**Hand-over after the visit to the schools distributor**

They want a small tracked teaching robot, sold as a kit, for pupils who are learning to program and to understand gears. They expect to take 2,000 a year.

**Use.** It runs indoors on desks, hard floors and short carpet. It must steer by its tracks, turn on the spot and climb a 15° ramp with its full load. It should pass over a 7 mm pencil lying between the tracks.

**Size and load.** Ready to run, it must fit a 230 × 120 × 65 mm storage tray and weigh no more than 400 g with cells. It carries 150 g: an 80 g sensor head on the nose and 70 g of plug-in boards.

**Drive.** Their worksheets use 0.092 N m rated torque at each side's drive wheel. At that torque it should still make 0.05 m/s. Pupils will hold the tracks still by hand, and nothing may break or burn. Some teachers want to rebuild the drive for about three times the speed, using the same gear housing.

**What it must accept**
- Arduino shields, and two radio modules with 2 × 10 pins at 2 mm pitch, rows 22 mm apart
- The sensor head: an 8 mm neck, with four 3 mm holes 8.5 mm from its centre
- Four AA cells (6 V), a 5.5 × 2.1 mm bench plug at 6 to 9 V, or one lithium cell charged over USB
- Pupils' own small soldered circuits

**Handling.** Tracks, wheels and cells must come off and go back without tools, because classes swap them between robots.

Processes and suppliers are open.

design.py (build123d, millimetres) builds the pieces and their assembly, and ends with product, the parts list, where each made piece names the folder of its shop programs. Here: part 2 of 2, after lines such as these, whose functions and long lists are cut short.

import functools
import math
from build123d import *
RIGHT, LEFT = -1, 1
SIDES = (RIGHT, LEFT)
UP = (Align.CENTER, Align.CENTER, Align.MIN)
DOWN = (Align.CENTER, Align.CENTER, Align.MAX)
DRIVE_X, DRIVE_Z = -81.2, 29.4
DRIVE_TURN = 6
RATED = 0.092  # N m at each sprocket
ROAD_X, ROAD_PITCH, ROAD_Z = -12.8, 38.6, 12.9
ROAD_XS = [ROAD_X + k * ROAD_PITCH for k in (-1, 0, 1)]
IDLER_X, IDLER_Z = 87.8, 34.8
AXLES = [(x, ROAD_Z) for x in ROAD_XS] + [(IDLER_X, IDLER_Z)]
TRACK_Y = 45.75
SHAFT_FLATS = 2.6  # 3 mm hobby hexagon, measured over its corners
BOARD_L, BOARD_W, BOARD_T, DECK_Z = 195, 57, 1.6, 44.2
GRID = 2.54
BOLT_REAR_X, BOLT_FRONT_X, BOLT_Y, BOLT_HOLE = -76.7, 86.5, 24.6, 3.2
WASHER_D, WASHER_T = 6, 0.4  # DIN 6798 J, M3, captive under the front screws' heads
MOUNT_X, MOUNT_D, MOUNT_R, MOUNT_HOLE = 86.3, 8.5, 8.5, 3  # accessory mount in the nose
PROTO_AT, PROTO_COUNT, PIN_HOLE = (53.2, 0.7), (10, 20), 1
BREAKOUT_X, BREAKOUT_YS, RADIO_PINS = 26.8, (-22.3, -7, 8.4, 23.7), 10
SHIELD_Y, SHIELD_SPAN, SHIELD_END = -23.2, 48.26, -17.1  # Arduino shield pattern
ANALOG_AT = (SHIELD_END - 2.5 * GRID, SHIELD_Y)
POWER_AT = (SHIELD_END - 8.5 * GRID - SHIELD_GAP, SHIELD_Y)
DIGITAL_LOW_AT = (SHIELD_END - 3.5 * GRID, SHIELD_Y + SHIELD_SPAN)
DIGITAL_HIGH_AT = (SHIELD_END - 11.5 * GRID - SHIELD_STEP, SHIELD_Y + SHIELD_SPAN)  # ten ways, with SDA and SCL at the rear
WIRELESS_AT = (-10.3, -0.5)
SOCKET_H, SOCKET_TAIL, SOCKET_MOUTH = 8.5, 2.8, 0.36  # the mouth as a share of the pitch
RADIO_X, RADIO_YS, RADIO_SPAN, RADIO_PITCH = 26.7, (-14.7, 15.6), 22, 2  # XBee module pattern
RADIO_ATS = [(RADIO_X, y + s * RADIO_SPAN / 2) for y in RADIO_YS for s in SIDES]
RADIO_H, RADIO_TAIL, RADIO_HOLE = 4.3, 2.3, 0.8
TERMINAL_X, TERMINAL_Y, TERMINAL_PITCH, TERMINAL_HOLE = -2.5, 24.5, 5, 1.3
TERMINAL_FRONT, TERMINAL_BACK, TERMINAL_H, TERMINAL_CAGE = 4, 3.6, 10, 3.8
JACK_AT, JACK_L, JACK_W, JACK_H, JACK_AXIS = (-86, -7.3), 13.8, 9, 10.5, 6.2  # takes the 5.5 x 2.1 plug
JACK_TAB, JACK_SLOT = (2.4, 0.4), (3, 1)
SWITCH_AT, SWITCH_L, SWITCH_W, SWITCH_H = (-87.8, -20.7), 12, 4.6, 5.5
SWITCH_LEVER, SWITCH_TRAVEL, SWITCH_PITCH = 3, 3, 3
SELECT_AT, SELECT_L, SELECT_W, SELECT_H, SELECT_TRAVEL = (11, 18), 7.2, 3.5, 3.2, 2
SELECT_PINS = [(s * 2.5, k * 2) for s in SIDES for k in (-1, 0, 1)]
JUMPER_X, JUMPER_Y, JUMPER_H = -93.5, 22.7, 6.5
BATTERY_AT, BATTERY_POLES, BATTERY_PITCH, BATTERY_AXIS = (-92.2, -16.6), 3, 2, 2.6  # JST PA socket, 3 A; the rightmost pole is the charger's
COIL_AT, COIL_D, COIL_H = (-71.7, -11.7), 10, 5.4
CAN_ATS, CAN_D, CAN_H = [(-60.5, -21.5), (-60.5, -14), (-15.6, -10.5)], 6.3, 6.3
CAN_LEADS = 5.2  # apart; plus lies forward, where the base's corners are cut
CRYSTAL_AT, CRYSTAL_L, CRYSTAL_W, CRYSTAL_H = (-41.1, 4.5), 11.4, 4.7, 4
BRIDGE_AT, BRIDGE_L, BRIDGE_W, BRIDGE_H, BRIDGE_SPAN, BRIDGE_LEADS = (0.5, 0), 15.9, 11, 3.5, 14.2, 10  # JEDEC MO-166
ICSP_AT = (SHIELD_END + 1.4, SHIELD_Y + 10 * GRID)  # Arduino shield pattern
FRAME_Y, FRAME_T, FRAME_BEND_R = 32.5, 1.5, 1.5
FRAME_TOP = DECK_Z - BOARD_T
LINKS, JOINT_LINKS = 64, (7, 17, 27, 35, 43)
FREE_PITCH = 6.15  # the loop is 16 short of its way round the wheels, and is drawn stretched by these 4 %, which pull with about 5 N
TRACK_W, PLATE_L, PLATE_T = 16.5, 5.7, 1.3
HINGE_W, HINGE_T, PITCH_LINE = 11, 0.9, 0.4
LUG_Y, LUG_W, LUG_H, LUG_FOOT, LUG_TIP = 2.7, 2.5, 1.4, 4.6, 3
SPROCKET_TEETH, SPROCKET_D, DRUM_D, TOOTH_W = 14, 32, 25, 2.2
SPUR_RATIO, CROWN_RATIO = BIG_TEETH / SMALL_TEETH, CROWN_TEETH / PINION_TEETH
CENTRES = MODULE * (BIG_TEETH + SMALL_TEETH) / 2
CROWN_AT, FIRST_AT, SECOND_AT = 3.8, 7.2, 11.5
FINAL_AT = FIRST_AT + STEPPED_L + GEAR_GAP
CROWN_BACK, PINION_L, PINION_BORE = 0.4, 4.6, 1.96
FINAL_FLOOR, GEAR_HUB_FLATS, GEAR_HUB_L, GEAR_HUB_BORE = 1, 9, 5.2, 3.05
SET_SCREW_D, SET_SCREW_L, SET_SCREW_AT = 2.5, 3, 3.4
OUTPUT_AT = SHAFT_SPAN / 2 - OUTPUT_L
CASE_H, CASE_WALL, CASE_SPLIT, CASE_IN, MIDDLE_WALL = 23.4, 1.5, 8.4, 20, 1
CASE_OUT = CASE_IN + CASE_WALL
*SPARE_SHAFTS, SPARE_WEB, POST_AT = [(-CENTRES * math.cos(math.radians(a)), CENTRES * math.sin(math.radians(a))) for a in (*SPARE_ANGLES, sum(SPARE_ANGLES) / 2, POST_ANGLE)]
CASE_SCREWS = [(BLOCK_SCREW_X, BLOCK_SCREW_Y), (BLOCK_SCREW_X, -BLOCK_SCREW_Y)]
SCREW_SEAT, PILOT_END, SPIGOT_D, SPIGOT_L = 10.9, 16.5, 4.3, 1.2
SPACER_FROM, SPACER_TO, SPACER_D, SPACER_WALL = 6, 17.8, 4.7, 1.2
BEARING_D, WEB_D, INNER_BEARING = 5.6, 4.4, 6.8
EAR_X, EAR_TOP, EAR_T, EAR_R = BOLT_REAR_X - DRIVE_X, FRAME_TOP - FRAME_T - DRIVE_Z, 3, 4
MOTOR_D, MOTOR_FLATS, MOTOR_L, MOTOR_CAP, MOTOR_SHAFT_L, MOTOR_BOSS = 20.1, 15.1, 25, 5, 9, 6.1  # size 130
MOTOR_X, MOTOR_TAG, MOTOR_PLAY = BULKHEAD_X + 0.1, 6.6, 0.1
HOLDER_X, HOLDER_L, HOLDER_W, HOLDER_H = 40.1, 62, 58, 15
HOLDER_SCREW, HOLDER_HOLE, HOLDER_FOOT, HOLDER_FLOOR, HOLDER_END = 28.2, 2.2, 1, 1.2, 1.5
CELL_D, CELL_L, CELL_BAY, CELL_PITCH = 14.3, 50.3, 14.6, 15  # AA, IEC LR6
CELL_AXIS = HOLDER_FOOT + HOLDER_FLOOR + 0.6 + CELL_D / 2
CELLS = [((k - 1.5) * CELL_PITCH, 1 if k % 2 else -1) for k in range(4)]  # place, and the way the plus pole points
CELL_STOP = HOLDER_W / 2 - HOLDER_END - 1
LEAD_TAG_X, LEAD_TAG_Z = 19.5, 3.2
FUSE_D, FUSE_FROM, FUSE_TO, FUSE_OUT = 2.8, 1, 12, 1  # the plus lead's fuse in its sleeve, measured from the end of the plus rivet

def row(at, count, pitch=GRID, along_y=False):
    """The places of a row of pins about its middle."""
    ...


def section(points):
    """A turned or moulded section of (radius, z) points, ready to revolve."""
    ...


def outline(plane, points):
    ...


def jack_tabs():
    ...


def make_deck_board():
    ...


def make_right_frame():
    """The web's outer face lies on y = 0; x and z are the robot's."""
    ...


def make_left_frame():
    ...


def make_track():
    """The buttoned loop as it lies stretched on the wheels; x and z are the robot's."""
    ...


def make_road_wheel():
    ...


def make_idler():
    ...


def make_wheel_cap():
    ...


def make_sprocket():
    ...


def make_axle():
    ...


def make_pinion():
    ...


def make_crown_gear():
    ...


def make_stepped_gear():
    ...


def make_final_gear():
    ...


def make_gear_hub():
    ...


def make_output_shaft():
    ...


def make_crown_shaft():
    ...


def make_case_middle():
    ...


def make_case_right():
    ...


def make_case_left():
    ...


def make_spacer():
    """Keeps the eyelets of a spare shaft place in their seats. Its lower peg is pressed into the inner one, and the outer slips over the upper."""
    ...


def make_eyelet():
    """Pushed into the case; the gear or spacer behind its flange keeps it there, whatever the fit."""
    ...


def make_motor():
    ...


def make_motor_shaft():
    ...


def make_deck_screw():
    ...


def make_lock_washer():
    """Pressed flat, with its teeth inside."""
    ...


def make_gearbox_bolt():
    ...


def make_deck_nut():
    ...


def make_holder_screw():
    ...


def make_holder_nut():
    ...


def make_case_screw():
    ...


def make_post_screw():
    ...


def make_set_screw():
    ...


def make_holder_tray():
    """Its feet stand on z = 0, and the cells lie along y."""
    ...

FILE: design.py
def make_holder_contacts():
    wall = HOLDER_W / 2 - HOLDER_END
    long = wall - 0.4 + CELL_STOP - CELL_L  # the springs as fitted; free they are 8 long
    with BuildPart(mode=Mode.PRIVATE) as spring:
        revolve(section([(3.1, 0), (3.8, 0), (2.4, long + 0.2), (1.7, long + 0.2)]), Axis.Z)
    with BuildPart() as contacts:
        with Locations(*[(x, s * (wall - 0.2), CELL_AXIS) for x, _ in CELLS for s in SIDES]):
            Box(8.4, 0.4, 8.4)
        with Locations(*[Location((x, way * CELL_STOP, CELL_AXIS), (-90 * way, 0, 0)) for x, way in CELLS]):
            Cylinder(2, 0.7, align=UP)
        with Locations(*[Location((x, -way * (wall - 0.4), CELL_AXIS), (-90 * way, 0, 0)) for x, way in CELLS]):
            add(spring.part)
        with Locations(*[(k * CELL_PITCH, -(wall - 0.2), CELL_AXIS + 3.5) for k in (-1, 1)], (0, wall - 0.2, CELL_AXIS + 3.5)):
            Box(CELL_PITCH, 0.4, 1)  # straps that put the cells in series
        for s in SIDES:  # rivets for the two leads
            with Locations((s * LEAD_TAG_X, wall - 0.2, LEAD_TAG_Z + 0.4)):
                Box(1.4, 0.4, 3, align=UP)
            with Locations(Location((s * LEAD_TAG_X, wall - 0.2, LEAD_TAG_Z + 1), (-90, 0, 0))):
                Cylinder(0.65, HOLDER_END + 0.8, align=UP)
    return contacts.part


def make_lead_fuse():
    """It stands on the end of the plus rivet, at y = 0, and runs toward -x. Its sleeve also covers the joint with the lead."""
    with BuildPart() as fuse:
        with Locations(Location((0, 0, 0), (-90, 0, 0))):
            Cylinder(0.5, FUSE_OUT + 0.5, align=UP)  # soldered end
        with Locations(Location((0, FUSE_OUT, 0), (0, -90, 0))):
            Cylinder(0.32, FUSE_FROM + 1, align=UP)
        with Locations(Location((-FUSE_FROM, FUSE_OUT, 0), (0, -90, 0))):
            Cylinder(FUSE_D / 2, FUSE_TO - FUSE_FROM, align=UP)
    return fuse.part


def make_cell():
    r = CELL_D / 2
    with BuildPart() as cell:
        revolve(section([(0, 0), (r - 0.4, 0), (r, 0.5), (r, CELL_L - 1.7), (r - 0.4, CELL_L - 1.2), (2.55, CELL_L - 1.2), (2.55, CELL_L), (0, CELL_L)]), Axis.Z)
    return cell.part


# ---------------------------------------------------------------- bought: parts on the deck; each stands on z = 0

def socket_strip(count, pitch, high):
    mouth = SOCKET_MOUTH * pitch
    with BuildPart() as strip:
        Box(count * pitch + 0.3, pitch, high, align=UP)
        with BuildSketch(Plane.XY.offset(high)):
            with GridLocations(pitch, 1, count, 1):
                Rectangle(1.6 * mouth, 1.6 * mouth)
        extrude(amount=-0.25 * mouth, taper=45, mode=Mode.SUBTRACT)
        with GridLocations(pitch, 1, count, 1):
            Box(mouth, mouth, high, align=UP, mode=Mode.SUBTRACT)
    return strip.part


def socket_tails(count, pitch, hole, tail):
    mouth = SOCKET_MOUTH * pitch
    with BuildPart() as tails:
        with GridLocations(pitch, 1, count, 1):
            Cylinder(hole / 2 - 0.1, tail, align=DOWN)
            Box(mouth, mouth, 0.6 * tail, align=UP)  # the roots of the forks
    return tails.part


def make_long_socket():
    return socket_strip(8, GRID, SOCKET_H)


def make_long_socket_contacts():
    return socket_tails(8, GRID, PIN_HOLE, SOCKET_TAIL)


def make_digital_socket():
    return socket_strip(10, GRID, SOCKET_H)


def make_digital_socket_contacts():
    return socket_tails(10, GRID, PIN_HOLE, SOCKET_TAIL)


def make_short_socket():
    return socket_strip(6, GRID, SOCKET_H)


def make_short_socket_contacts():
    return socket_tails(6, GRID, PIN_HOLE, SOCKET_TAIL)


def make_wireless_socket():
    return socket_strip(7, GRID, SOCKET_H)


def make_wireless_socket_contacts():
    return socket_tails(7, GRID, PIN_HOLE, SOCKET_TAIL)


def make_radio_socket():
    return socket_strip(RADIO_PINS, RADIO_PITCH, RADIO_H)


def make_radio_socket_contacts():
    return socket_tails(RADIO_PINS, RADIO_PITCH, RADIO_HOLE, RADIO_TAIL)


def make_terminal_block():
    """The wires enter from -y."""
    front, back = TERMINAL_FRONT, TERMINAL_BACK
    with BuildPart() as block:
        profile = [(-front, 0), (back, 0), (back, 6.4), (back - 1.2, TERMINAL_H), (1.4 - front, TERMINAL_H), (-front, 6.4)]
        extrude(outline(Plane.YZ, profile), TERMINAL_PITCH, both=True)
        with Locations((0, 0, TERMINAL_H)):
            Box(0.4, 3.6, 0.8, mode=Mode.SUBTRACT)
        for s, mode in ((1, Mode.ADD), (-1, Mode.SUBTRACT)):  # dovetail and groove, by which blocks are ganged
            end = s * TERMINAL_PITCH
            extrude(outline(Plane.XY, [(end, 1.9), (end + 0.45, 1.7), (end + 0.45, 2.9), (end, 2.7)]), 6.4, dir=(0, 0, 1), mode=mode)
        with GridLocations(TERMINAL_PITCH, 1, 2, 1):
            with Locations((0, -front, 1.2)):
                Box(TERMINAL_CAGE, front + 2.4, 4.8, align=(Align.CENTER, Align.MIN, Align.MIN), mode=Mode.SUBTRACT)
            with Locations((0, 0, 5)):
                Cylinder(1.85, TERMINAL_H, align=UP, mode=Mode.SUBTRACT)
            with Locations((0, back, 7)):
                Cylinder(0.6, 3, align=UP, mode=Mode.SUBTRACT)  # test probe's notch
            Cylinder(0.55, 4, mode=Mode.SUBTRACT)
    return block.part


def make_terminal_clamps():
    with BuildPart() as clamps:
        with GridLocations(TERMINAL_PITCH, 1, 2, 1):
            with Locations((0, -0.6, 1.2)):
                Box(TERMINAL_CAGE, 6, 4.8, align=UP)
            with Locations((0, -1, 1.8)):  # the wire's way in
                Box(TERMINAL_CAGE - 1.2, 6, 2.2, align=UP, mode=Mode.SUBTRACT)
            with Locations((0, 0, 6)):  # slotted screw
                Cylinder(1.7, 2.2, align=UP)
            with Locations((0, 0, 8.2)):
                Box(4, 0.6, 1.4, mode=Mode.SUBTRACT)
            with Locations((0, 0, 1.5)):
                Cylinder(0.5, SOCKET_TAIL + 1.5, align=DOWN)
    return clamps.part


def make_barrel_socket():
    """Its back lies on x = 0, and the plug enters from -x."""
    barrel = JACK_W / 2 - 0.4
    with BuildPart() as body:
        with BuildSketch(Plane.YZ):
            Rectangle(2 * barrel, JACK_AXIS, align=(Align.CENTER, Align.MIN))
            with Locations((0, JACK_AXIS)):
                Circle(barrel)
        extrude(amount=1 - JACK_L)
        with Locations((1.6 - JACK_L, 0, 0)):
            Box(3.2, JACK_W, JACK_H, align=UP)
        with Locations(Location((-JACK_L, 0, JACK_AXIS), (0, 90, 0))):
            Cylinder(3.2, 9.5, align=UP, mode=Mode.SUBTRACT)
    return body.part


def make_barrel_contacts():
    with BuildPart() as metal:
        with Locations(Location((9.5 - JACK_L, 0, JACK_AXIS), (0, -90, 0))):
            Cylinder(1, 8.5, align=UP)  # centre pin
        with BuildSketch(Plane.YZ):  # its strap and rivet on the back
            Rectangle(2.2, JACK_AXIS, align=(Align.CENTER, Align.MIN))
            with Locations((0, JACK_AXIS)):
                Circle(1.7)
        extrude(amount=0.3)
        with Locations(Location((0.3, 0, JACK_AXIS), (0, 90, 0))):
            Cylinder(0.9, 0.4, align=UP)
        with Locations(*jack_tabs()):
            Box(*JACK_TAB, SOCKET_TAIL, align=DOWN)
        with Locations(jack_tabs()[2]):  # the switch's tab runs up the side
            Box(*JACK_TAB, 3, align=UP)
            with Locations((0, 0.3, 3)):
                Box(JACK_TAB[0], 0.6, JACK_TAB[1], align=DOWN)
    return metal.part


def slide_switch_body(length, width, high, lever, travel):
    """The lever slides along y."""
    with BuildPart(mode=Mode.PRIVATE) as body:
        Box(width, length, high, align=UP)
        fillet(body.edges().filter_by(Axis.Y).group_by(Axis.Z)[-1], 0.4)
        with Locations((0, 0, high)):
            Box(lever + 0.2, lever + travel, 2, mode=Mode.SUBTRACT)
    return body.part


def slide_switch_lever(high, lever, tall):
    with BuildPart() as knob:
        with Locations((0, 0, high - 0.95)):
            Box(lever, lever, tall + 0.95, align=UP)
        chamfer(knob.faces().sort_by(Axis.Z)[-1].edges(), 0.2)
    return knob.part


def make_power_switch():
    body = slide_switch_body(SWITCH_L, SWITCH_W, SWITCH_H, SWITCH_LEVER, SWITCH_TRAVEL)
    with BuildPart() as switch:
        add(body)
        with GridLocations(SWITCH_W, 2, 2, 2), GridLocations(1, SWITCH_L - 4.6, 1, 2):  # slits beside the shell's folded tabs
            Box(0.6, 0.3, 1.2, align=UP, mode=Mode.SUBTRACT)
        with GridLocations(1, SWITCH_PITCH, 1, 3):
            Cylinder(PIN_HOLE / 2 - 0.1, SOCKET_TAIL, align=DOWN)
    return switch.part


def make_power_lever():
    return slide_switch_lever(SWITCH_H, SWITCH_LEVER, 3.6)


def make_radio_switch():
    body = slide_switch_body(SELECT_L, SELECT_W, SELECT_H, 1.5, SELECT_TRAVEL)
    with BuildPart() as switch:
        add(body)
        for x, y in SELECT_PINS:  # gull-wing legs
            leg = [(1.6, 1.5), (2.4, 1.5), (2.8, 0.3), (3.5, 0.3), (3.5, 0), (2.55, 0), (2.15, 1.2), (1.6, 1.2)]
            extrude(outline(Plane.XZ.offset(-y), [(math.copysign(out, x), z) for out, z in leg]), 0.3, both=True)
    return switch.part


def make_radio_lever():
    return slide_switch_lever(SELECT_H, 1.5, 2)


def make_jumper_header():
    with BuildPart() as bar:
        Box(2.5, 3 * GRID, 2.5, align=UP)
        with GridLocations(1, GRID, 1, 3):
            Box(0.64, 0.64, 2.5, align=UP, mode=Mode.SUBTRACT)
    return bar.part


def make_jumper_pins():
    with BuildPart() as pins:
        with Locations((0, 0, -SOCKET_TAIL)), GridLocations(1, GRID, 1, 3):
            Box(0.64, 0.64, SOCKET_TAIL + 8, align=UP)
    return pins.part


def make_jumper():
    with BuildPart() as jumper:
        Box(2.4, 2 * GRID - 0.2, JUMPER_H, align=UP)
        with Locations((0, 0, JUMPER_H)):
            Box(3, 2 * GRID - 0.2, 0.8, align=DOWN)  # grip
        with GridLocations(1, GRID, 1, 2):
            Box(0.6, 0.6, JUMPER_H - 0.8, align=UP, mode=Mode.SUBTRACT)
    return jumper.part


def make_battery_socket():
    """The plug enters from -x."""
    with BuildPart() as socket:
        with Locations((-2.45, 0, 0)):
            Box(7.3, BATTERY_POLES * BATTERY_PITCH + 2, 5.3, align=UP)
        with Locations((-4, 0, BATTERY_AXIS - 0.2)):
            Box(5, BATTERY_POLES * BATTERY_PITCH + 0.9, 3.6, mode=Mode.SUBTRACT)
        with Locations((-5, 0, 4.8)):
            Box(3, 1.4, 2, mode=Mode.SUBTRACT)  # keyway
    return socket.part


def make_battery_socket_pins():
    with BuildPart() as pins:
        with GridLocations(1, BATTERY_PITCH, 1, BATTERY_POLES):
            Cylinder(RADIO_HOLE / 2 - 0.1, SOCKET_TAIL, align=DOWN)
    return pins.part


def make_battery_plug():
    with BuildPart() as plug:
        with Locations((-4.75, 0, BATTERY_AXIS - 0.2)):
            Box(6.5, BATTERY_POLES * BATTERY_PITCH + 0.94, 3.5)
        with Locations((-5.8, 0, 4.1)):
            Box(4.4, 1.2, 0.7, align=UP)  # key
        with Locations(*[Location((-8, y, BATTERY_AXIS), (0, 90, 0)) for _, y in row((0, 0), BATTERY_POLES, BATTERY_PITCH, True)]):
            Cylinder(0.75, 3, align=UP, mode=Mode.SUBTRACT)
    return plug.part


def make_coil_core():
    r = COIL_D / 2
    with BuildPart() as core:
        revolve(section([(0, 0), (r, 0), (r, 1.3), (2.2, 1.3), (2.2, COIL_H - 1.2), (r, COIL_H - 1.2), (r, COIL_H - 0.3), (r - 0.3, COIL_H), (0, COIL_H)]), Axis.Z)
        with GridLocations(COIL_D + 0.6, 1, 2, 1):
            Cylinder(0.9, COIL_H, align=UP, mode=Mode.SUBTRACT)
    return core.part


def make_coil_winding():
    with BuildPart() as winding:
        revolve(section([(2.2, 1.3), (3.9, 1.3), (4.3, 2), (4.3, COIL_H - 1.9), (3.9, COIL_H - 1.2), (2.2, COIL_H - 1.2)]), Axis.Z)
        with GridLocations(COIL_D - 0.4, 1, 2, 1):  # its ends, led down to the pads
            Cylinder(0.25, 2.6, align=UP)
        with GridLocations(COIL_D + 0.8, 1, 2, 1):
            Box(1.4, 1.4, 0.3, align=UP)
        with Locations((0, 0, 2.4)), GridLocations(COIL_D - 1.2, 1, 2, 1):
            Box(1, 0.4, 0.4)
    return winding.part


def make_capacitor_can():
    r = CAN_D / 2
    with BuildPart() as can:
        revolve(section([(0, 0.8), (r, 0.8), (r, 1.5), (r - 0.25, 1.8), (r, 2.1), (r, CAN_H), (0, CAN_H)]), Axis.Z)
        fillet(can.faces().sort_by(Axis.Z)[-1].edges(), 0.4)
        with GridLocations(CAN_LEADS, 1, 2, 1):
            Box(2.4, 0.7, 0.3, align=UP)  # leads
    return can.part


def make_capacitor_base():
    with BuildPart() as base:
        with BuildSketch() as plan:
            Rectangle(CAN_D + 0.3, CAN_D + 0.3)
            chamfer(plan.vertices().group_by(Axis.X)[-1], 1.2)  # marks plus
        extrude(amount=0.8)
        Box(CAN_D + 1, 0.7, 0.3, align=UP, mode=Mode.SUBTRACT)
    return base.part


def make_crystal_can():
    with BuildPart() as can:
        with BuildSketch(Plane.XY.offset(0.7)):
            SlotOverall(CRYSTAL_L - 0.2, CRYSTAL_W - 0.1)
        extrude(amount=0.6)
        with BuildSketch(Plane.XY.offset(1.3)):
            SlotOverall(CRYSTAL_L - 1.2, CRYSTAL_W - 1)
        extrude(amount=CRYSTAL_H - 1.3)
        fillet(can.faces().sort_by(Axis.Z)[-1].edges(), 0.4)
        with GridLocations(9, 1, 2, 1):
            Box(3.6, 0.7, 0.3, align=UP)  # leads
    return can.part


def make_crystal_base():
    with BuildPart() as base:
        with BuildSketch():
            RectangleRounded(CRYSTAL_L, CRYSTAL_W, 0.8)
        extrude(amount=0.7)
        Box(CRYSTAL_L, 0.7, 0.3, align=UP, mode=Mode.SUBTRACT)
    return base.part


def make_bridge_body():
    """Its leads stand along both long sides, which run along y."""
    waist = BRIDGE_H / 2
    with BuildPart() as body:
        with BuildSketch(Plane.XY.offset(waist)) as plan:
            Rectangle(BRIDGE_W, BRIDGE_L)
            chamfer(plan.vertices().sort_by_distance((-BRIDGE_W, BRIDGE_L, 0))[0], 1.1)  # marks pin 1
        extrude(amount=waist - 0.15, both=True, taper=7)
        with Locations((0, 0, BRIDGE_H - 0.15)), GridLocations(1, BRIDGE_L - 5, 1, 2):
            Cylinder(1, 0.2, mode=Mode.SUBTRACT)  # ejector marks
        with GridLocations(1, BRIDGE_L, 1, 2):  # notches that bare the ends of the heat slug
            Box(3, 2.2, BRIDGE_H, align=UP, mode=Mode.SUBTRACT)
    return body.part


def make_bridge_leads():
    root, tip, waist, thick = BRIDGE_W / 2, BRIDGE_SPAN / 2, BRIDGE_H / 2, 0.3
    wing = [(root, waist + thick / 2), (root + 0.7, waist + thick / 2), (tip - 0.7, thick), (tip, thick), (tip, 0), (tip - 0.95, 0), (root + 0.45, waist - thick / 2), (root, waist - thick / 2)]
    with BuildPart(mode=Mode.PRIVATE) as lead:
        extrude(outline(Plane.XZ, wing), 0.23, both=True)
    with BuildPart() as leads:
        with GridLocations(1, GRID / 2, 1, BRIDGE_LEADS):
            add(lead.part)
        mirror(about=Plane.YZ)
        Box(BRIDGE_W - 4.6, BRIDGE_L - 1.2, 0.15, align=UP)  # heat slug
        with GridLocations(1, BRIDGE_L - 1.1, 1, 2):
            Box(2.9, 1, 1.3, align=UP)
    return leads.part


# ---------------------------------------------------------------- places

def across(x, z, side, out, turn=0):
    """On an axis across the robot, out from the middle, z pointing outward; turn is forward."""
    return Pos(x, side * out, z) * Rot(0, turn, 0) * Rot(-90 * side, 0, 0)


def in_case(at, side, out, turn=0):
    return across(DRIVE_X + at[0], DRIVE_Z + at[1], side, out, turn)


def on_deck(at, turn=0, up=0):
    return Pos(*at, DECK_Z + up) * Rot(0, 0, turn)


def motor_place(side, along=0, turn=0):
    """z points back along the motor's shaft, and x up."""
    return Pos(DRIVE_X + MOTOR_X - along, side * CASE_SPLIT, DRIVE_Z) * Rot(turn, 0, 0) * Rot(0, -90, 0)


if __name__ == "__main__":
    track, sprocket, road_wheel, idler, cap, axle = make_track(), make_sprocket(), make_road_wheel(), make_idler(), make_wheel_cap(), make_axle()
    pinion, crown, stepped, final, hub, output = make_pinion(), make_crown_gear(), make_stepped_gear(), make_final_gear(), make_gear_hub(), make_output_shaft()
    eyelet, spacer, motor, motor_shaft, set_screw, case_screw = make_eyelet(), make_spacer(), make_motor(), make_motor_shaft(), make_set_screw(), make_case_screw()
    deck_screw, deck_nut, holder_screw, holder_nut, cell = make_deck_screw(), make_deck_nut(), make_holder_screw(), make_holder_nut(), make_cell()
    long_socket, long_contacts, radio_socket, radio_contacts = make_long_socket(), make_long_socket_contacts(), make_radio_socket(), make_radio_socket_contacts()
    terminal, clamps, header, pins, jumper = make_terminal_block(), make_terminal_clamps(), make_jumper_header(), make_jumper_pins(), make_jumper()
    can, can_base, washer, gearbox_bolt, post_screw = make_capacitor_can(), make_capacitor_base(), make_lock_washer(), make_gearbox_bolt(), make_post_screw()

    drive, lay, flip = (0, 0), (CENTRES, 0), Rot(180, 0, 0)
    second_turn = -SPUR_RATIO * DRIVE_TURN
    first_turn = -SPUR_RATIO * second_turn
    crown_turn = -SPUR_RATIO * first_turn
    case = in_case(drive, RIGHT, 0)
    holder = Pos(HOLDER_X, 0, FRAME_TOP) * flip
    ear_z = DRIVE_Z + EAR_TOP - EAR_T + 0.02
    long_ats = (POWER_AT, DIGITAL_LOW_AT)
    terminals = [on_deck((TERMINAL_X, s * TERMINAL_Y), 90 + 90 * s) for s in SIDES]
    headers = [on_deck(at) for at in ((JUMPER_X, JUMPER_Y), *row(ICSP_AT, 2))]  # the last two stand side by side as the 2 x 3 ICSP header
    bolts = [(x, s * BOLT_Y) for x in (BOLT_REAR_X, BOLT_FRONT_X) for s in SIDES]
    seats = [Pos(*at, FRAME_TOP - FRAME_T) * flip for at in bolts[2:]]

    assembly = Compound(children=[
        Pos(0, 0, FRAME_TOP) * make_deck_board(),  # Deck board-1
        Pos(0, -FRAME_Y, 0) * make_right_frame(),  # Right frame-1
        Pos(0, FRAME_Y, 0) * make_left_frame(),  # Left frame-1
        *[seat * washer for seat in seats],  # Lock washer
        *[seat * Pos(0, 0, WASHER_T) * deck_screw for seat in seats],  # Deck screw
        *[Pos(*at, ear_z) * Rot(0, 0, 90) * flip * gearbox_bolt for at in bolts[:2]],  # Gearbox bolt
        *[on_deck(at) * deck_nut for at in bolts],  # Deck nut
        *[Pos(0, s * TRACK_Y, 0) * track for s in SIDES],  # Track
        *[in_case(drive, s, TRACK_Y, DRIVE_TURN) * sprocket for s in SIDES],  # Sprocket
        *[across(x, z, RIGHT, 0) * axle for x, z in AXLES],  # Axle
        *[across(x, ROAD_Z, s, TRACK_Y) * road_wheel for s in SIDES for x in ROAD_XS],  # Road wheel
        *[across(IDLER_X, IDLER_Z, s, TRACK_Y) * idler for s in SIDES],  # Idler
        *[across(x, z, s, TRACK_Y) * cap for s in SIDES for x, z in AXLES],  # Wheel cap
        case * make_case_middle(),  # Case middle-1
        case * make_case_right(),  # Case right-1
        case * make_case_left(),  # Case left-1
        *[in_case(at, RIGHT, SCREW_SEAT) * case_screw for at in CASE_SCREWS],  # Case screw
        *[in_case(POST_AT, s, CASE_OUT) * post_screw for s in SIDES],  # Post screw
        *[place * eyelet for s in SIDES for place in (
            in_case(drive, s, INNER_BEARING), *[in_case(at, s, SPACER_FROM) for at in SPARE_SHAFTS],
            in_case(drive, s, CASE_IN) * flip, *[in_case(at, s, SPACER_TO) * flip for at in SPARE_SHAFTS])],  # Eyelet
        *[in_case(at, s, (SPACER_FROM + SPACER_TO) / 2) * spacer for s in SIDES for at in SPARE_SHAFTS],  # Spacer
        in_case(lay, RIGHT, 0) * make_crown_shaft(),  # Crown shaft-1
        *[in_case(lay, s, CROWN_AT, crown_turn) * crown for s in SIDES],  # Crown gear
        *[place * stepped for s in SIDES for place in (in_case(drive, s, FIRST_AT, first_turn), in_case(lay, s, SECOND_AT, second_turn))],  # Stepped gear
        *[in_case(drive, s, FINAL_AT, DRIVE_TURN) * final for s in SIDES],  # Final gear
        *[in_case(drive, s, FINAL_AT + FINAL_FLOOR, DRIVE_TURN) * hub for s in SIDES],  # Gear hub
        *[in_case(drive, s, FINAL_AT + FINAL_FLOOR + SET_SCREW_AT, DRIVE_TURN) * Rot(90 * s, 0, 0) * Pos(0, 0, SHAFT_FLATS / 2 + SET_SCREW_L) * set_screw for s in SIDES],  # Set screw
        *[in_case(drive, s, OUTPUT_AT, DRIVE_TURN) * output for s in SIDES],  # Output shaft
        *[motor_place(s) * motor for s in SIDES],  # Motor
        *[motor_place(s) * motor_shaft for s in SIDES],  # Motor shaft
        *[motor_place(s, MOTOR_SHAFT_L - PINION_L, s * CROWN_RATIO * crown_turn) * pinion for s in SIDES],  # Pinion
        holder * make_holder_tray(),  # Holder tray-1
        holder * make_holder_contacts(),  # Holder contacts-1
        holder * Pos(LEAD_TAG_X, HOLDER_W / 2 + 0.6, LEAD_TAG_Z + 1) * make_lead_fuse(),  # Lead fuse-1
        *[holder * Pos(s * HOLDER_SCREW, 0, HOLDER_FOOT + HOLDER_FLOOR) * holder_screw for s in SIDES],  # Holder screw
        *[on_deck((HOLDER_X + s * HOLDER_SCREW, 0)) * holder_nut for s in SIDES],  # Holder nut
        *[holder * Pos(x, way * (CELL_STOP - CELL_L), CELL_AXIS) * Rot(-90 * way, 0, 0) * cell for x, way in CELLS],  # Cell
        *[on_deck(at) * long_socket for at in long_ats],  # Long socket
        *[on_deck(at) * long_contacts for at in long_ats],  # Long socket contacts
        on_deck(DIGITAL_HIGH_AT) * make_digital_socket(),  # Digital socket-1
        on_deck(DIGITAL_HIGH_AT) * make_digital_socket_contacts(),  # Digital socket contacts-1
        on_deck(ANALOG_AT) * make_short_socket(),  # Short socket-1
        on_deck(ANALOG_AT) * make_short_socket_contacts(),  # Short socket contacts-1
        on_deck(WIRELESS_AT, 90) * make_wireless_socket(),  # Wireless socket-1
        on_deck(WIRELESS_AT, 90) * make_wireless_socket_contacts(),  # Wireless socket contacts-1
        *[on_deck(at) * radio_socket for at in RADIO_ATS],  # Radio socket
        *[on_deck(at) * radio_contacts for at in RADIO_ATS],  # Radio socket contacts
        *[place * terminal for place in terminals],  # Terminal block
        *[place * clamps for place in terminals],  # Terminal clamps
        on_deck(JACK_AT) * make_barrel_socket(),  # Barrel socket-1
        on_deck(JACK_AT) * make_barrel_contacts(),  # Barrel contacts-1
        on_deck(SWITCH_AT) * make_power_switch(),  # Power switch-1
        on_deck(SWITCH_AT) * Pos(0, -SWITCH_TRAVEL / 2) * make_power_lever(),  # Power lever-1
        on_deck(SELECT_AT) * make_radio_switch(),  # Radio switch-1
        on_deck(SELECT_AT) * Pos(0, SELECT_TRAVEL / 2) * make_radio_lever(),  # Radio lever-1
        *[place * header for place in headers],  # Jumper header
        *[place * pins for place in headers],  # Jumper pins
        headers[0] * Pos(0, -GRID / 2, 2.5) * jumper,  # Jumper-1
        on_deck(BATTERY_AT) * make_battery_socket(),  # Battery socket-1
        on_deck(BATTERY_AT) * make_battery_socket_pins(),  # Battery socket pins-1
        on_deck(BATTERY_AT) * make_battery_plug(),  # Battery plug-1
        on_deck(COIL_AT) * make_coil_core(),  # Coil core-1
        on_deck(COIL_AT) * make_coil_winding(),  # Coil winding-1
        *[on_deck(at) * can for at in CAN_ATS],  # Capacitor can
        *[on_deck(at) * can_base for at in CAN_ATS],  # Capacitor base
        on_deck(CRYSTAL_AT) * make_crystal_can(),  # Crystal can-1
        on_deck(CRYSTAL_AT) * make_crystal_base(),  # Crystal base-1
        on_deck(BRIDGE_AT) * make_bridge_body(),  # Bridge body-1
        on_deck(BRIDGE_AT) * make_bridge_leads(),  # Bridge leads-1
    ])

    def made(folder, material, finish):
        return {"folder": folder, "material": material, "finish": finish}

    def bought(name, material, finish, grams, **more):
        return {"bought": name, "material": material, "finish": finish, "grams": grams, **more}

    def unit(name, *parts):
        return {piece: bought(name, *rest) for piece, *rest in parts}

    def copies(piece, *numbers):
        return [f"{piece}-{n}" for n in numbers]

    def put(pieces, way, travel, **more):
        return {"put": pieces, "from": way, "travel": travel, **more}

    orange, grey, yellow, black, above, below = "#ff8a14 plastic", "#55585a plastic", "#e2b51e plastic", "black plastic", [0, 0, 1], [0, 0, -1]
    names = {RIGHT: "right", LEFT: "left"}
    sems = "pan head screw M3 x 10 with captive serrated lock washer, DIN 6900-4"
    pieces = {
        "Deck board": made("deck_board", "FR4", "#2f5590 plastic"),
        "Right frame": made("right_frame", "aluminium 5052-H32", "aluminium"),
        "Left frame": made("left_frame", "aluminium 5052-H32", "aluminium"),
        "Track": bought(f"hobby track of five buttoned strips, elastomer 75 Shore A, {TRACK_W} wide, {LINKS} links at {FREE_PITCH}, {LINKS * FREE_PITCH:.0f} round unstretched", "TPE", "#38393c rubber", 14),
        "Sprocket": made("sprocket", "ABS", orange),
        "Road wheel": made("road_wheel", "ABS", orange),
        "Idler": made("idler", "ABS", orange),
        "Wheel cap": made("wheel_cap", "LDPE", orange),
        "Axle": made("axle", "free-cutting steel 11SMnPb30", "zinc steel"),
        "Case middle": made("case_middle", "ABS", grey),
        "Case right": made("case_right", "ABS", grey),
        "Case left": made("case_left", "ABS", grey),
        "Spacer": made("spacer", "ABS", grey),
        "Pinion": made("pinion", "PA6", "#a055c0 plastic"),
        "Crown gear": made("crown_gear", "acetal (POM)", yellow),
        "Stepped gear": made("stepped_gear", "acetal (POM)", yellow),
        "Final gear": made("final_gear", "acetal (POM)", yellow),
        "Gear hub": made("gear_hub", "brass C360", "brass"),
        "Output shaft": made("output_shaft", "free-cutting steel 11SMnPb30", "zinc steel"),
        "Crown shaft": made("crown_shaft", "free-cutting steel 11SMnPb30", "zinc steel"),
        "Deck screw": bought(sems, "steel", "zinc steel", 0.85, threads=[{"male": True, "d": 3, "pitch": 0.5, "from": [0, 0, -1], "to": [0, 0, -10]}]),
        "Lock washer": bought(sems, "spring steel", "zinc steel", 0.06),
        "Gearbox bolt": {"bought": "ISO4017 M3x10"},

        "Deck nut": {"bought": "ISO4032 M3"},  # the rear ones are locked with a drop of screw varnish
        "Holder screw": {"bought": "ISO7045 M2x6"},
        "Holder nut": {"bought": "ISO4032 M2"},  # locked with a drop of screw varnish
        "Case screw": {"bought": "TAPPING 2.2x25"},
        "Post screw": {"bought": "TAPPING 2.2x19"},
        "Set screw": {"bought": "ISO4026 M2.5x3"},  # locked with a drop of screw varnish
        "Cell": {"bought": "CELL AA", "grams": 23},
        "Eyelet": bought("flanged brass eyelet bush 3.05 x 3.7 x 2.5", "brass", "brass", 0.1),
        **unit("small brushed DC motor 130, 3 to 6 V, 12300 rpm at 3 V, knurled shaft", ("Motor", "steel", "zinc steel", 16.6), ("Motor shaft", "steel", "steel", 0.27)),
        "Holder tray": bought("battery holder 4 x AA, 62 x 58 x 15, leads, 6 V", "PP", black, 13),
        "Holder contacts": bought("battery holder 4 x AA, 62 x 58 x 15, leads, 6 V", "spring steel, nickel plated", "nickel", 2.5, flexible=True),
        "Lead fuse": bought("axial fuse 3 A, fast, in a shrink sleeve", "epoxy", black, 0.2),
        **unit("shield socket strip, 8 ways at 2.54 mm, 8.5 high", ("Long socket", "pbt", black, 0.5), ("Long socket contacts", "phosphor bronze", "tin", 0.17)),
        **unit("shield socket strip, 10 ways at 2.54 mm, 8.5 high", ("Digital socket", "pbt", black, 0.62), ("Digital socket contacts", "phosphor bronze", "tin", 0.21)),
        **unit("shield socket strip, 6 ways at 2.54 mm, 8.5 high", ("Short socket", "pbt", black, 0.4), ("Short socket contacts", "phosphor bronze", "tin", 0.13)),
        **unit("socket strip, 7 ways at 2.54 mm, 8.5 high", ("Wireless socket", "pbt", black, 0.45), ("Wireless socket contacts", "phosphor bronze", "tin", 0.15)),
        **unit("radio socket strip, 10 ways at 2 mm, 4.3 high", ("Radio socket", "pbt", black, 0.2), ("Radio socket contacts", "phosphor bronze", "tin", 0.11)),
        **unit("terminal block, 2 poles, pcb 5.00 mm, 300 V, 10 A", ("Terminal block", "pa66", "#1e78e0 plastic", 0.52), ("Terminal clamps", "brass, tinned", "tin", 1.24)),
        **unit("DC barrel socket 5.5 x 2.1, for boards, 24 V 5 A", ("Barrel socket", "pbt", black, 1.2), ("Barrel contacts", "brass, nickel-plated", "nickel", 0.42)),
        **unit("slide switch SPDT, 12 x 4.6, 3 mm travel, 30 V 5 A", ("Power switch", "steel, tinned", "nickel", 0.9), ("Power lever", "pom", black, 0.06)),
        **unit("slide switch DPDT, 7.2 x 3.5, surface mount, 6 V 0.3 A", ("Radio switch", "steel, tinned", "nickel", 0.25), ("Radio lever", "pom", "#d8b860 plastic", 0.02)),
        **unit("pin header 1x3, 2.54 mm pitch, straight", ("Jumper header", "pbt", black, 0.06), ("Jumper pins", "brass, tinned", "tin", 0.1)),
        "Jumper": bought("jumper link 2.54 mm", "pbt", black, 0.1),
        **unit("JST PA socket, 3 poles, side entry, 3 A", ("Battery socket", "pa66", black, 0.25), ("Battery socket pins", "brass, tinned", "tin", 0.02)),
        "Battery plug": bought("JST PA plug, 3 poles, two of them crimped, 3 A", "pa66", black, 0.17),
        **unit("power inductor 10 x 5.4, 100 uH 1 A", ("Coil core", "ferrite", "dark grey plastic", 1.1), ("Coil winding", "copper", "copper", 0.6)),
        **unit("electrolytic capacitor 100 uF 16 V, 6.3 x 6.3", ("Capacitor can", "aluminium, tinned copper leads", "aluminium", 0.3), ("Capacitor base", "pps", black, 0.04)),
        **unit("quartz crystal 16 MHz, HC-49 surface mount", ("Crystal can", "steel, tinned", "nickel", 0.5), ("Crystal base", "pps", black, 0.05)),
        **unit("L298P dual H-bridge chip, PowerSO-20, 46 V, 2 x 2 A", ("Bridge body", "epoxy", black, 1.5), ("Bridge leads", "copper, tinned", "tin", 0.25)),
    }

    bodies, joints, couples, drives, joins = {"chassis": []}, [], [], [], [["Crown shaft-1", "Case middle-1", "press"]]
    gearbox = [{"put": ["Case middle-1"]}, put(["Crown shaft-1"], [0, -1, 0], 30)]
    running_gear = [put(copies("Axle", 1, 2, 3, 4), [0, -1, 0], 90)]

    def hinge(name, moving, at, axis=(0, 1, 0)):
        bodies[name] = moving
        joints.append({"name": name, "type": "hinge", "on": "chassis", "moves": name, "at": list(at), "axis": list(axis)})

    for n, s in enumerate(SIDES, 1):
        side, out = names[s], [0, s, 0]
        first, second, belt, shell = f"Stepped gear-{2 * n - 1}", f"Stepped gear-{2 * n}", f"Track-{n}", f"Case {side}-1"
        inner, outer = copies("Eyelet", *range(6 * n - 5, 6 * n - 2)), copies("Eyelet", *range(6 * n - 2, 6 * n + 1))
        roads, caps = copies("Road wheel", *range(3 * n - 2, 3 * n + 1)), copies("Wheel cap", *range(4 * n - 3, 4 * n + 1))
        hinge(f"{side} drive", [f"{p}-{n}" for p in ("Output shaft", "Sprocket", "Gear hub", "Set screw", "Final gear")], (DRIVE_X, s * CASE_IN, DRIVE_Z))
        hinge(f"{side} second gear", [second], (DRIVE_X + CENTRES, s * (SECOND_AT + 3), DRIVE_Z))
        hinge(f"{side} first gear", [first], (DRIVE_X, s * (FIRST_AT + 3), DRIVE_Z))
        hinge(f"{side} crown", [f"Crown gear-{n}"], (DRIVE_X + CENTRES, s * (CROWN_AT + 3), DRIVE_Z))
        hinge(f"{side} rotor", [f"Motor shaft-{n}", f"Pinion-{n}"], (DRIVE_X + MOTOR_X, s * CASE_SPLIT, DRIVE_Z), (1, 0, 0))
        couples += [
            {"follows": f"{side} second gear", "drive": f"{side} drive", "ratio": -SPUR_RATIO, "between": [second, f"Final gear-{n}"]},
            {"follows": f"{side} first gear", "drive": f"{side} second gear", "ratio": -SPUR_RATIO, "between": [first, second]},
            {"follows": f"{side} crown", "drive": f"{side} first gear", "ratio": -SPUR_RATIO, "between": [f"Crown gear-{n}", first]},
            {"follows": f"{side} rotor", "drive": f"{side} crown", "ratio": s * CROWN_RATIO, "between": [f"Pinion-{n}", f"Crown gear-{n}"]}]
        for name, wheel, (x, z) in zip([f"{side} road wheel {k}" for k in (1, 2, 3)] + [f"{side} idler"], roads + [f"Idler-{n}"], AXLES):
            hinge(name, [wheel], (x, s * TRACK_Y, z))
            couples.append({"follows": name, "drive": f"{side} drive", "between": [wheel, f"Sprocket-{n}"], "belt": belt})
        # 203.7 to 1, and about half is lost in the gears. Speed: free, at 3 V. Peak: the 1.3 A that cells and bridge give a stalled motor, 2.1 mN m.
        drives.append({"joint": f"{side} drive", "by": [f"Motor-{n}", f"Motor shaft-{n}"], "rated": RATED, "peak": 0.22, "speed": 360})
        joins += [[f"Sprocket-{n}", f"Output shaft-{n}", "press"], [f"Pinion-{n}", f"Motor shaft-{n}", "press"],
                  [f"Motor-{n}", shell, "snap"],
                  *[[e, "Case middle-1", "press"] for e in inner], *[[e, shell, "press"] for e in outer],
                  *[[f"Spacer-{2 * n - 1 + k}", inner[1 + k], "press"] for k in (0, 1)],
                  *[[c, f"Axle-{k}", "press"] for k, c in enumerate(caps, 1)]]
        gearbox += [put(inner, out, 5), put([f"Output shaft-{n}"], out, 10), put([f"Crown gear-{n}"], out, 25), put([first], out, 50), put([second], out, 15),
                    put([f"Final gear-{n}"], out, 42),
                    {"group": f"{side} hub", "steps": [{"put": [f"Gear hub-{n}"]}, put([f"Set screw-{n}"], [math.sin(math.radians(DRIVE_TURN)), 0, math.cos(math.radians(DRIVE_TURN))], 12)]},
                    put([f"@{side} hub"], out, 42),  # the set screw is tightened past the gear's rim, with the shaft standing on its floor
                    put(copies("Spacer", 2 * n - 1, 2 * n), out, 6),
                    {"group": f"{side} case", "steps": [{"put": [shell]}, put(outer, [0, -s, 0], 15), put([f"Gearbox bolt-{n}"], out, 10)]}, put([f"@{side} case"], out, 45),
                    put([f"Post screw-{n}"], out, 22)]
        running_gear += [put(roads + [f"Idler-{n}"], out, 22), put(caps, out, 8), put([f"Sprocket-{n}"], out, 22),
                         {"put": [belt], "in_place": "wound"}]  # it is stretched over the wheels from the side, the idler last
    gearbox.append(put(copies("Case screw", 1, 2), [0, -1, 0], 38))
    for n in (1, 2):
        gearbox += [{"group": f"motor {n}", "steps": [{"put": [f"Motor-{n}", f"Motor shaft-{n}"]}, put([f"Pinion-{n}"], [-1, 0, 0], 6)]}, put([f"@motor {n}"], [1, 0, 0], 40)]

    soldered = [("Long socket", "Long socket contacts", 2), ("Digital socket", "Digital socket contacts", 1), ("Short socket", "Short socket contacts", 1), ("Wireless socket", "Wireless socket contacts", 1),
                ("Radio socket", "Radio socket contacts", 4), ("Jumper header", "Jumper pins", 3), ("Terminal block", "Terminal clamps", 2), ("Barrel socket", "Barrel contacts", 1),
                ("Power lever", "Power switch", 1), ("Radio lever", "Radio switch", 1), ("Battery socket", "Battery socket pins", 1),
                ("Coil core", "Coil winding", 1), ("Capacitor base", "Capacitor can", 3), ("Crystal base", "Crystal can", 1), ("Bridge body", "Bridge leads", 1)]
    joins += [[f"{metal}-{k}", "Deck board-1", "solder"] for _, metal, count in soldered for k in range(1, count + 1)]
    joins += [[f"{strip}-{k}", f"{metal}-{k}", "press"] for strip, metal, count in soldered[:6] for k in range(1, count + 1)]  # contacts stitched into their strips
    joins += [["Jumper-1", "Jumper pins-1", "press"], ["Lead fuse-1", "Holder contacts-1", "solder"], ["Battery plug-1", "Battery socket-1", "press"], *[[c, "Holder tray-1", "snap"] for c in copies("Cell", 1, 2, 3, 4)]]
    for name, at, high, travel in (("Power", SWITCH_AT, SWITCH_H, [0, SWITCH_TRAVEL]), ("Radio", SELECT_AT, SELECT_H, [-SELECT_TRAVEL, 0])):
        switch = f"{name.lower()} switch"
        bodies[switch] = [f"{name} lever-1"]
        joints.append({"name": switch, "type": "slide", "on": "chassis", "moves": switch, "at": [*at, DECK_Z + high], "axis": [0, 1, 0], "range": travel,
                       "holds_by": [f"{name} lever-1", f"{name} switch-1"]})

    def lead(finish, start, leaving, straight, between, end, arriving):
        """A 0.34 mm2 wire from one terminal to another. It runs straight out of the clamp or crimp that grips it, and lies slack from there."""
        points = [start, tuple(Vector(start) + Vector(leaving) * straight), *between, end]
        ways = [leaving, leaving, *[(Vector(b) - Vector(a)).normalized() for a, b in zip(points[1:], points[3:])], arriving]
        return {"d": 1.3, "finish": finish, "through": [["chassis", list(p), list(w)] for p, w in zip(points, ways)]}

    def motor_lead(s, pole, finish, between):
        mirrored = [(x, s * y, z) for x, y, z in between]
        clamp = (TERMINAL_X + pole * TERMINAL_PITCH / 2, s * TERMINAL_Y, DECK_Z + 2.9)
        tag = (DRIVE_X + MOTOR_X + MOTOR_L + 3, s * CASE_SPLIT, DRIVE_Z - pole * MOTOR_TAG)
        return lead(finish, clamp, (0, s, 0), 3.4, mirrored, tag, (-1, 0, 0))

    def battery_lead(pole, finish, between):
        crimp = (BATTERY_AT[0] - 6, BATTERY_AT[1] + (pole + 1) * BATTERY_PITCH / 2, DECK_Z + BATTERY_AXIS)
        height = FRAME_TOP - LEAD_TAG_Z - 1
        if pole > 0:  # plus ends in the fuse's sleeve, minus on its rivet
            end, arriving = (HOLDER_X + LEAD_TAG_X - FUSE_TO, -HOLDER_W / 2 - 0.6 - FUSE_OUT, height), (1, 0, 0)
        else:
            end, arriving = (HOLDER_X - LEAD_TAG_X, -HOLDER_W / 2 - 0.8, height), (0.8, 0.3, 0.5)
        return lead(finish, crimp, (-1, 0, 0), 2, between, end, arriving)

    upper_way = [(-8.1, 32.8, 47), (-15.4, 32.6, 46.2), (-25, 30.4, 44.5), (-33.6, 29.5, 40), (-34.8, 26, 34.5), (-30, 22.5, 32), (-20.1, 21.7, 33.1), (-13.7, 16.2, 35), (-15.5, 9.6, 36)]
    lower_way = [(-3.5, 33.4, 45.7), (-11, 33.4, 43.4), (-19, 32, 40), (-24, 29, 33), (-22, 24.5, 26), (-15.2, 20, 23.2), (-12.9, 13.7, 22.8), (-16.9, 8.8, 22.8)]
    black_way = [(-106.2, -19.5, 41.6), (-101.2, -27.3, 36.3), (-96, -29.8, 29.4), (-81, -29.3, 25.5), (-71.5, -29.3, 19), (-62, -29, 15.5),
                 (-51, -28.5, 16.5), (-30, -27, 16.5), (-16, -25, 18), (-3, -27.5, 21), (7, -31, 29), (13.5, -31.6, 35)]
    red_way = [(-105.5, -16.4, 42.6), (-103.3, -23.7, 35.8), (-97, -26.2, 28.5), (-83, -26.5, 24.8), (-72, -26.5, 19), (-62, -26.5, 17.6), (-45, -24.5, 16.5), (-30, -22, 17),
               (-14, -21.5, 17.5), (2, -25, 20.5), (12, -32.5, 27.5), (27.5, -32, 38), (37, -31, 40)]

    stride = round(math.tau * (DRUM_D / 2 + LUG_H + PITCH_LINE))  # for one turn of the sprockets

    product = {
        "name": "Tracked rover with a circuit-board deck",
        "yearly": 2000,
        "pieces": pieces,
        "bodies": bodies,
        "joins": joins,
        "joints": joints,
        "couples": couples,
        "drives": drives,
        "rolls": {"along": [1, 0, 0], "wheels": []},
        "tools": [{"on": "Deck board-1", "at": [MOUNT_X, 0, DECK_Z], "payload_kg": 0.08},
                  {"on": "Long socket-1", "at": [POWER_AT[0], SHIELD_Y + SHIELD_SPAN / 2, DECK_Z + SOCKET_H], "payload_kg": 0.07}],
        "carries": [{"on": ["Deck board-1"], "newtons": 1.5}],
        # Rails: SUPPLY 6 V from four AA cells by a 3 A fuse at their holder and a 3 A plug, or 6 to 9 V from the barrel socket, which parts them; 0.5 A running, 2.85 A with both motors stalled.
        #   VBAT, the same behind the 2.5 A slow fuse F2; SWITCHED, behind the power switch, which is the stop and cuts the bridge;
        #   VIN, behind Q1 and Q2, which shut out a reversed supply and one over 10 V; VUP from the step-up converter, 0.2 A;
        #   +5V from U5, 0.15 A, for controller, USB bridge, lamps and sensors; +3V3 from U6, 0.05 A, for the radios; VUSB 5 V, fused at 0.5 A, also feeds the charger.
        #   The charger, 0.1 A, reaches the battery socket's third pole through Q4, and only the lithium cell's plug joins that pole to plus; Q4 shuts when VBAT stands higher than VUSB, as it does from the barrel socket.
        # Right motor: bridge U2, channel A, 2 A, by resettable fuse F3, terminal block J4 and two leads. Left motor: channel B, by F4, J5 and two leads.
        #   R30 and R31 hold both enables low until the controller drives them.
        # Light and heat sensors sit on the board, at ADC6 and ADC7. The encoder headers J6 and J7 go to A0 and A1 and are empty. It has no brakes or fan.
        "cables": [
            *[motor_lead(s, pole, finish, way) for s in SIDES for pole, finish, way in ((-1, "dark grey rubber", upper_way), (1, "black rubber", lower_way))],
            battery_lead(-1, "black rubber", black_way), battery_lead(1, "#e03028 plastic", red_way)],
        "spec": {"size": [200, 108, 58], "grams": 250 + 4 * 23, "volts": 6,
                 "loads": [{"joint": f"{side} drive", "newton_metres": RATED} for side in names.values()]},
        "order": [
            {"put": ["Deck board-1"]},
            *[put([f"{a}-{k}", f"{b}-{k}"], above, 12) for a, b, count in soldered for k in range(1, count + 1)],
            put(["Jumper-1"], above, 8),
            {"group": "cell holder", "steps": [{"put": ["Holder tray-1", "Holder contacts-1"]}, put(["Lead fuse-1"], [0, -1, 0], 10)]}, put(["@cell holder"], below, 10), put(copies("Holder screw", 1, 2), below, 22), put(copies("Holder nut", 1, 2), above, 6),
            put(["Right frame-1", "Left frame-1"], below, 10),
            *[put([f"Deck screw-{k}", f"Lock washer-{k}"], below, 30) for k in (1, 2)], put(copies("Deck nut", 3, 4), above, 10),
            {"group": "gearbox", "steps": gearbox}, put(["@gearbox"], below, 40), put(copies("Deck nut", 1, 2), above, 10),
            *running_gear,
            *[{"put": [f"Cell-{k}"], "path": [[0, 0, -14], [math.copysign(4, HOLDER_X + x - ROAD_XS[-1]), 0, 0], [0, 0, -20]]}  # past the front road axle
              for k, (x, _) in enumerate(CELLS, 1)],
            put(["Battery plug-1"], [-1, 0, 0], 8)],
        "show": [
            {"move": {"power switch": SWITCH_TRAVEL}, "seconds": 0.4}, {"light": True, "seconds": 0.3},
            {"move": {"right drive": 720, "left drive": 720, "roll": 2 * stride}, "seconds": 2.2, "steady": True},
            {"move": {"right drive": 1080, "left drive": 360}, "seconds": 1.1, "steady": True},
            {"move": {"right drive": 360, "left drive": -360, "roll": 0}, "seconds": 2.2, "steady": True}],
    }
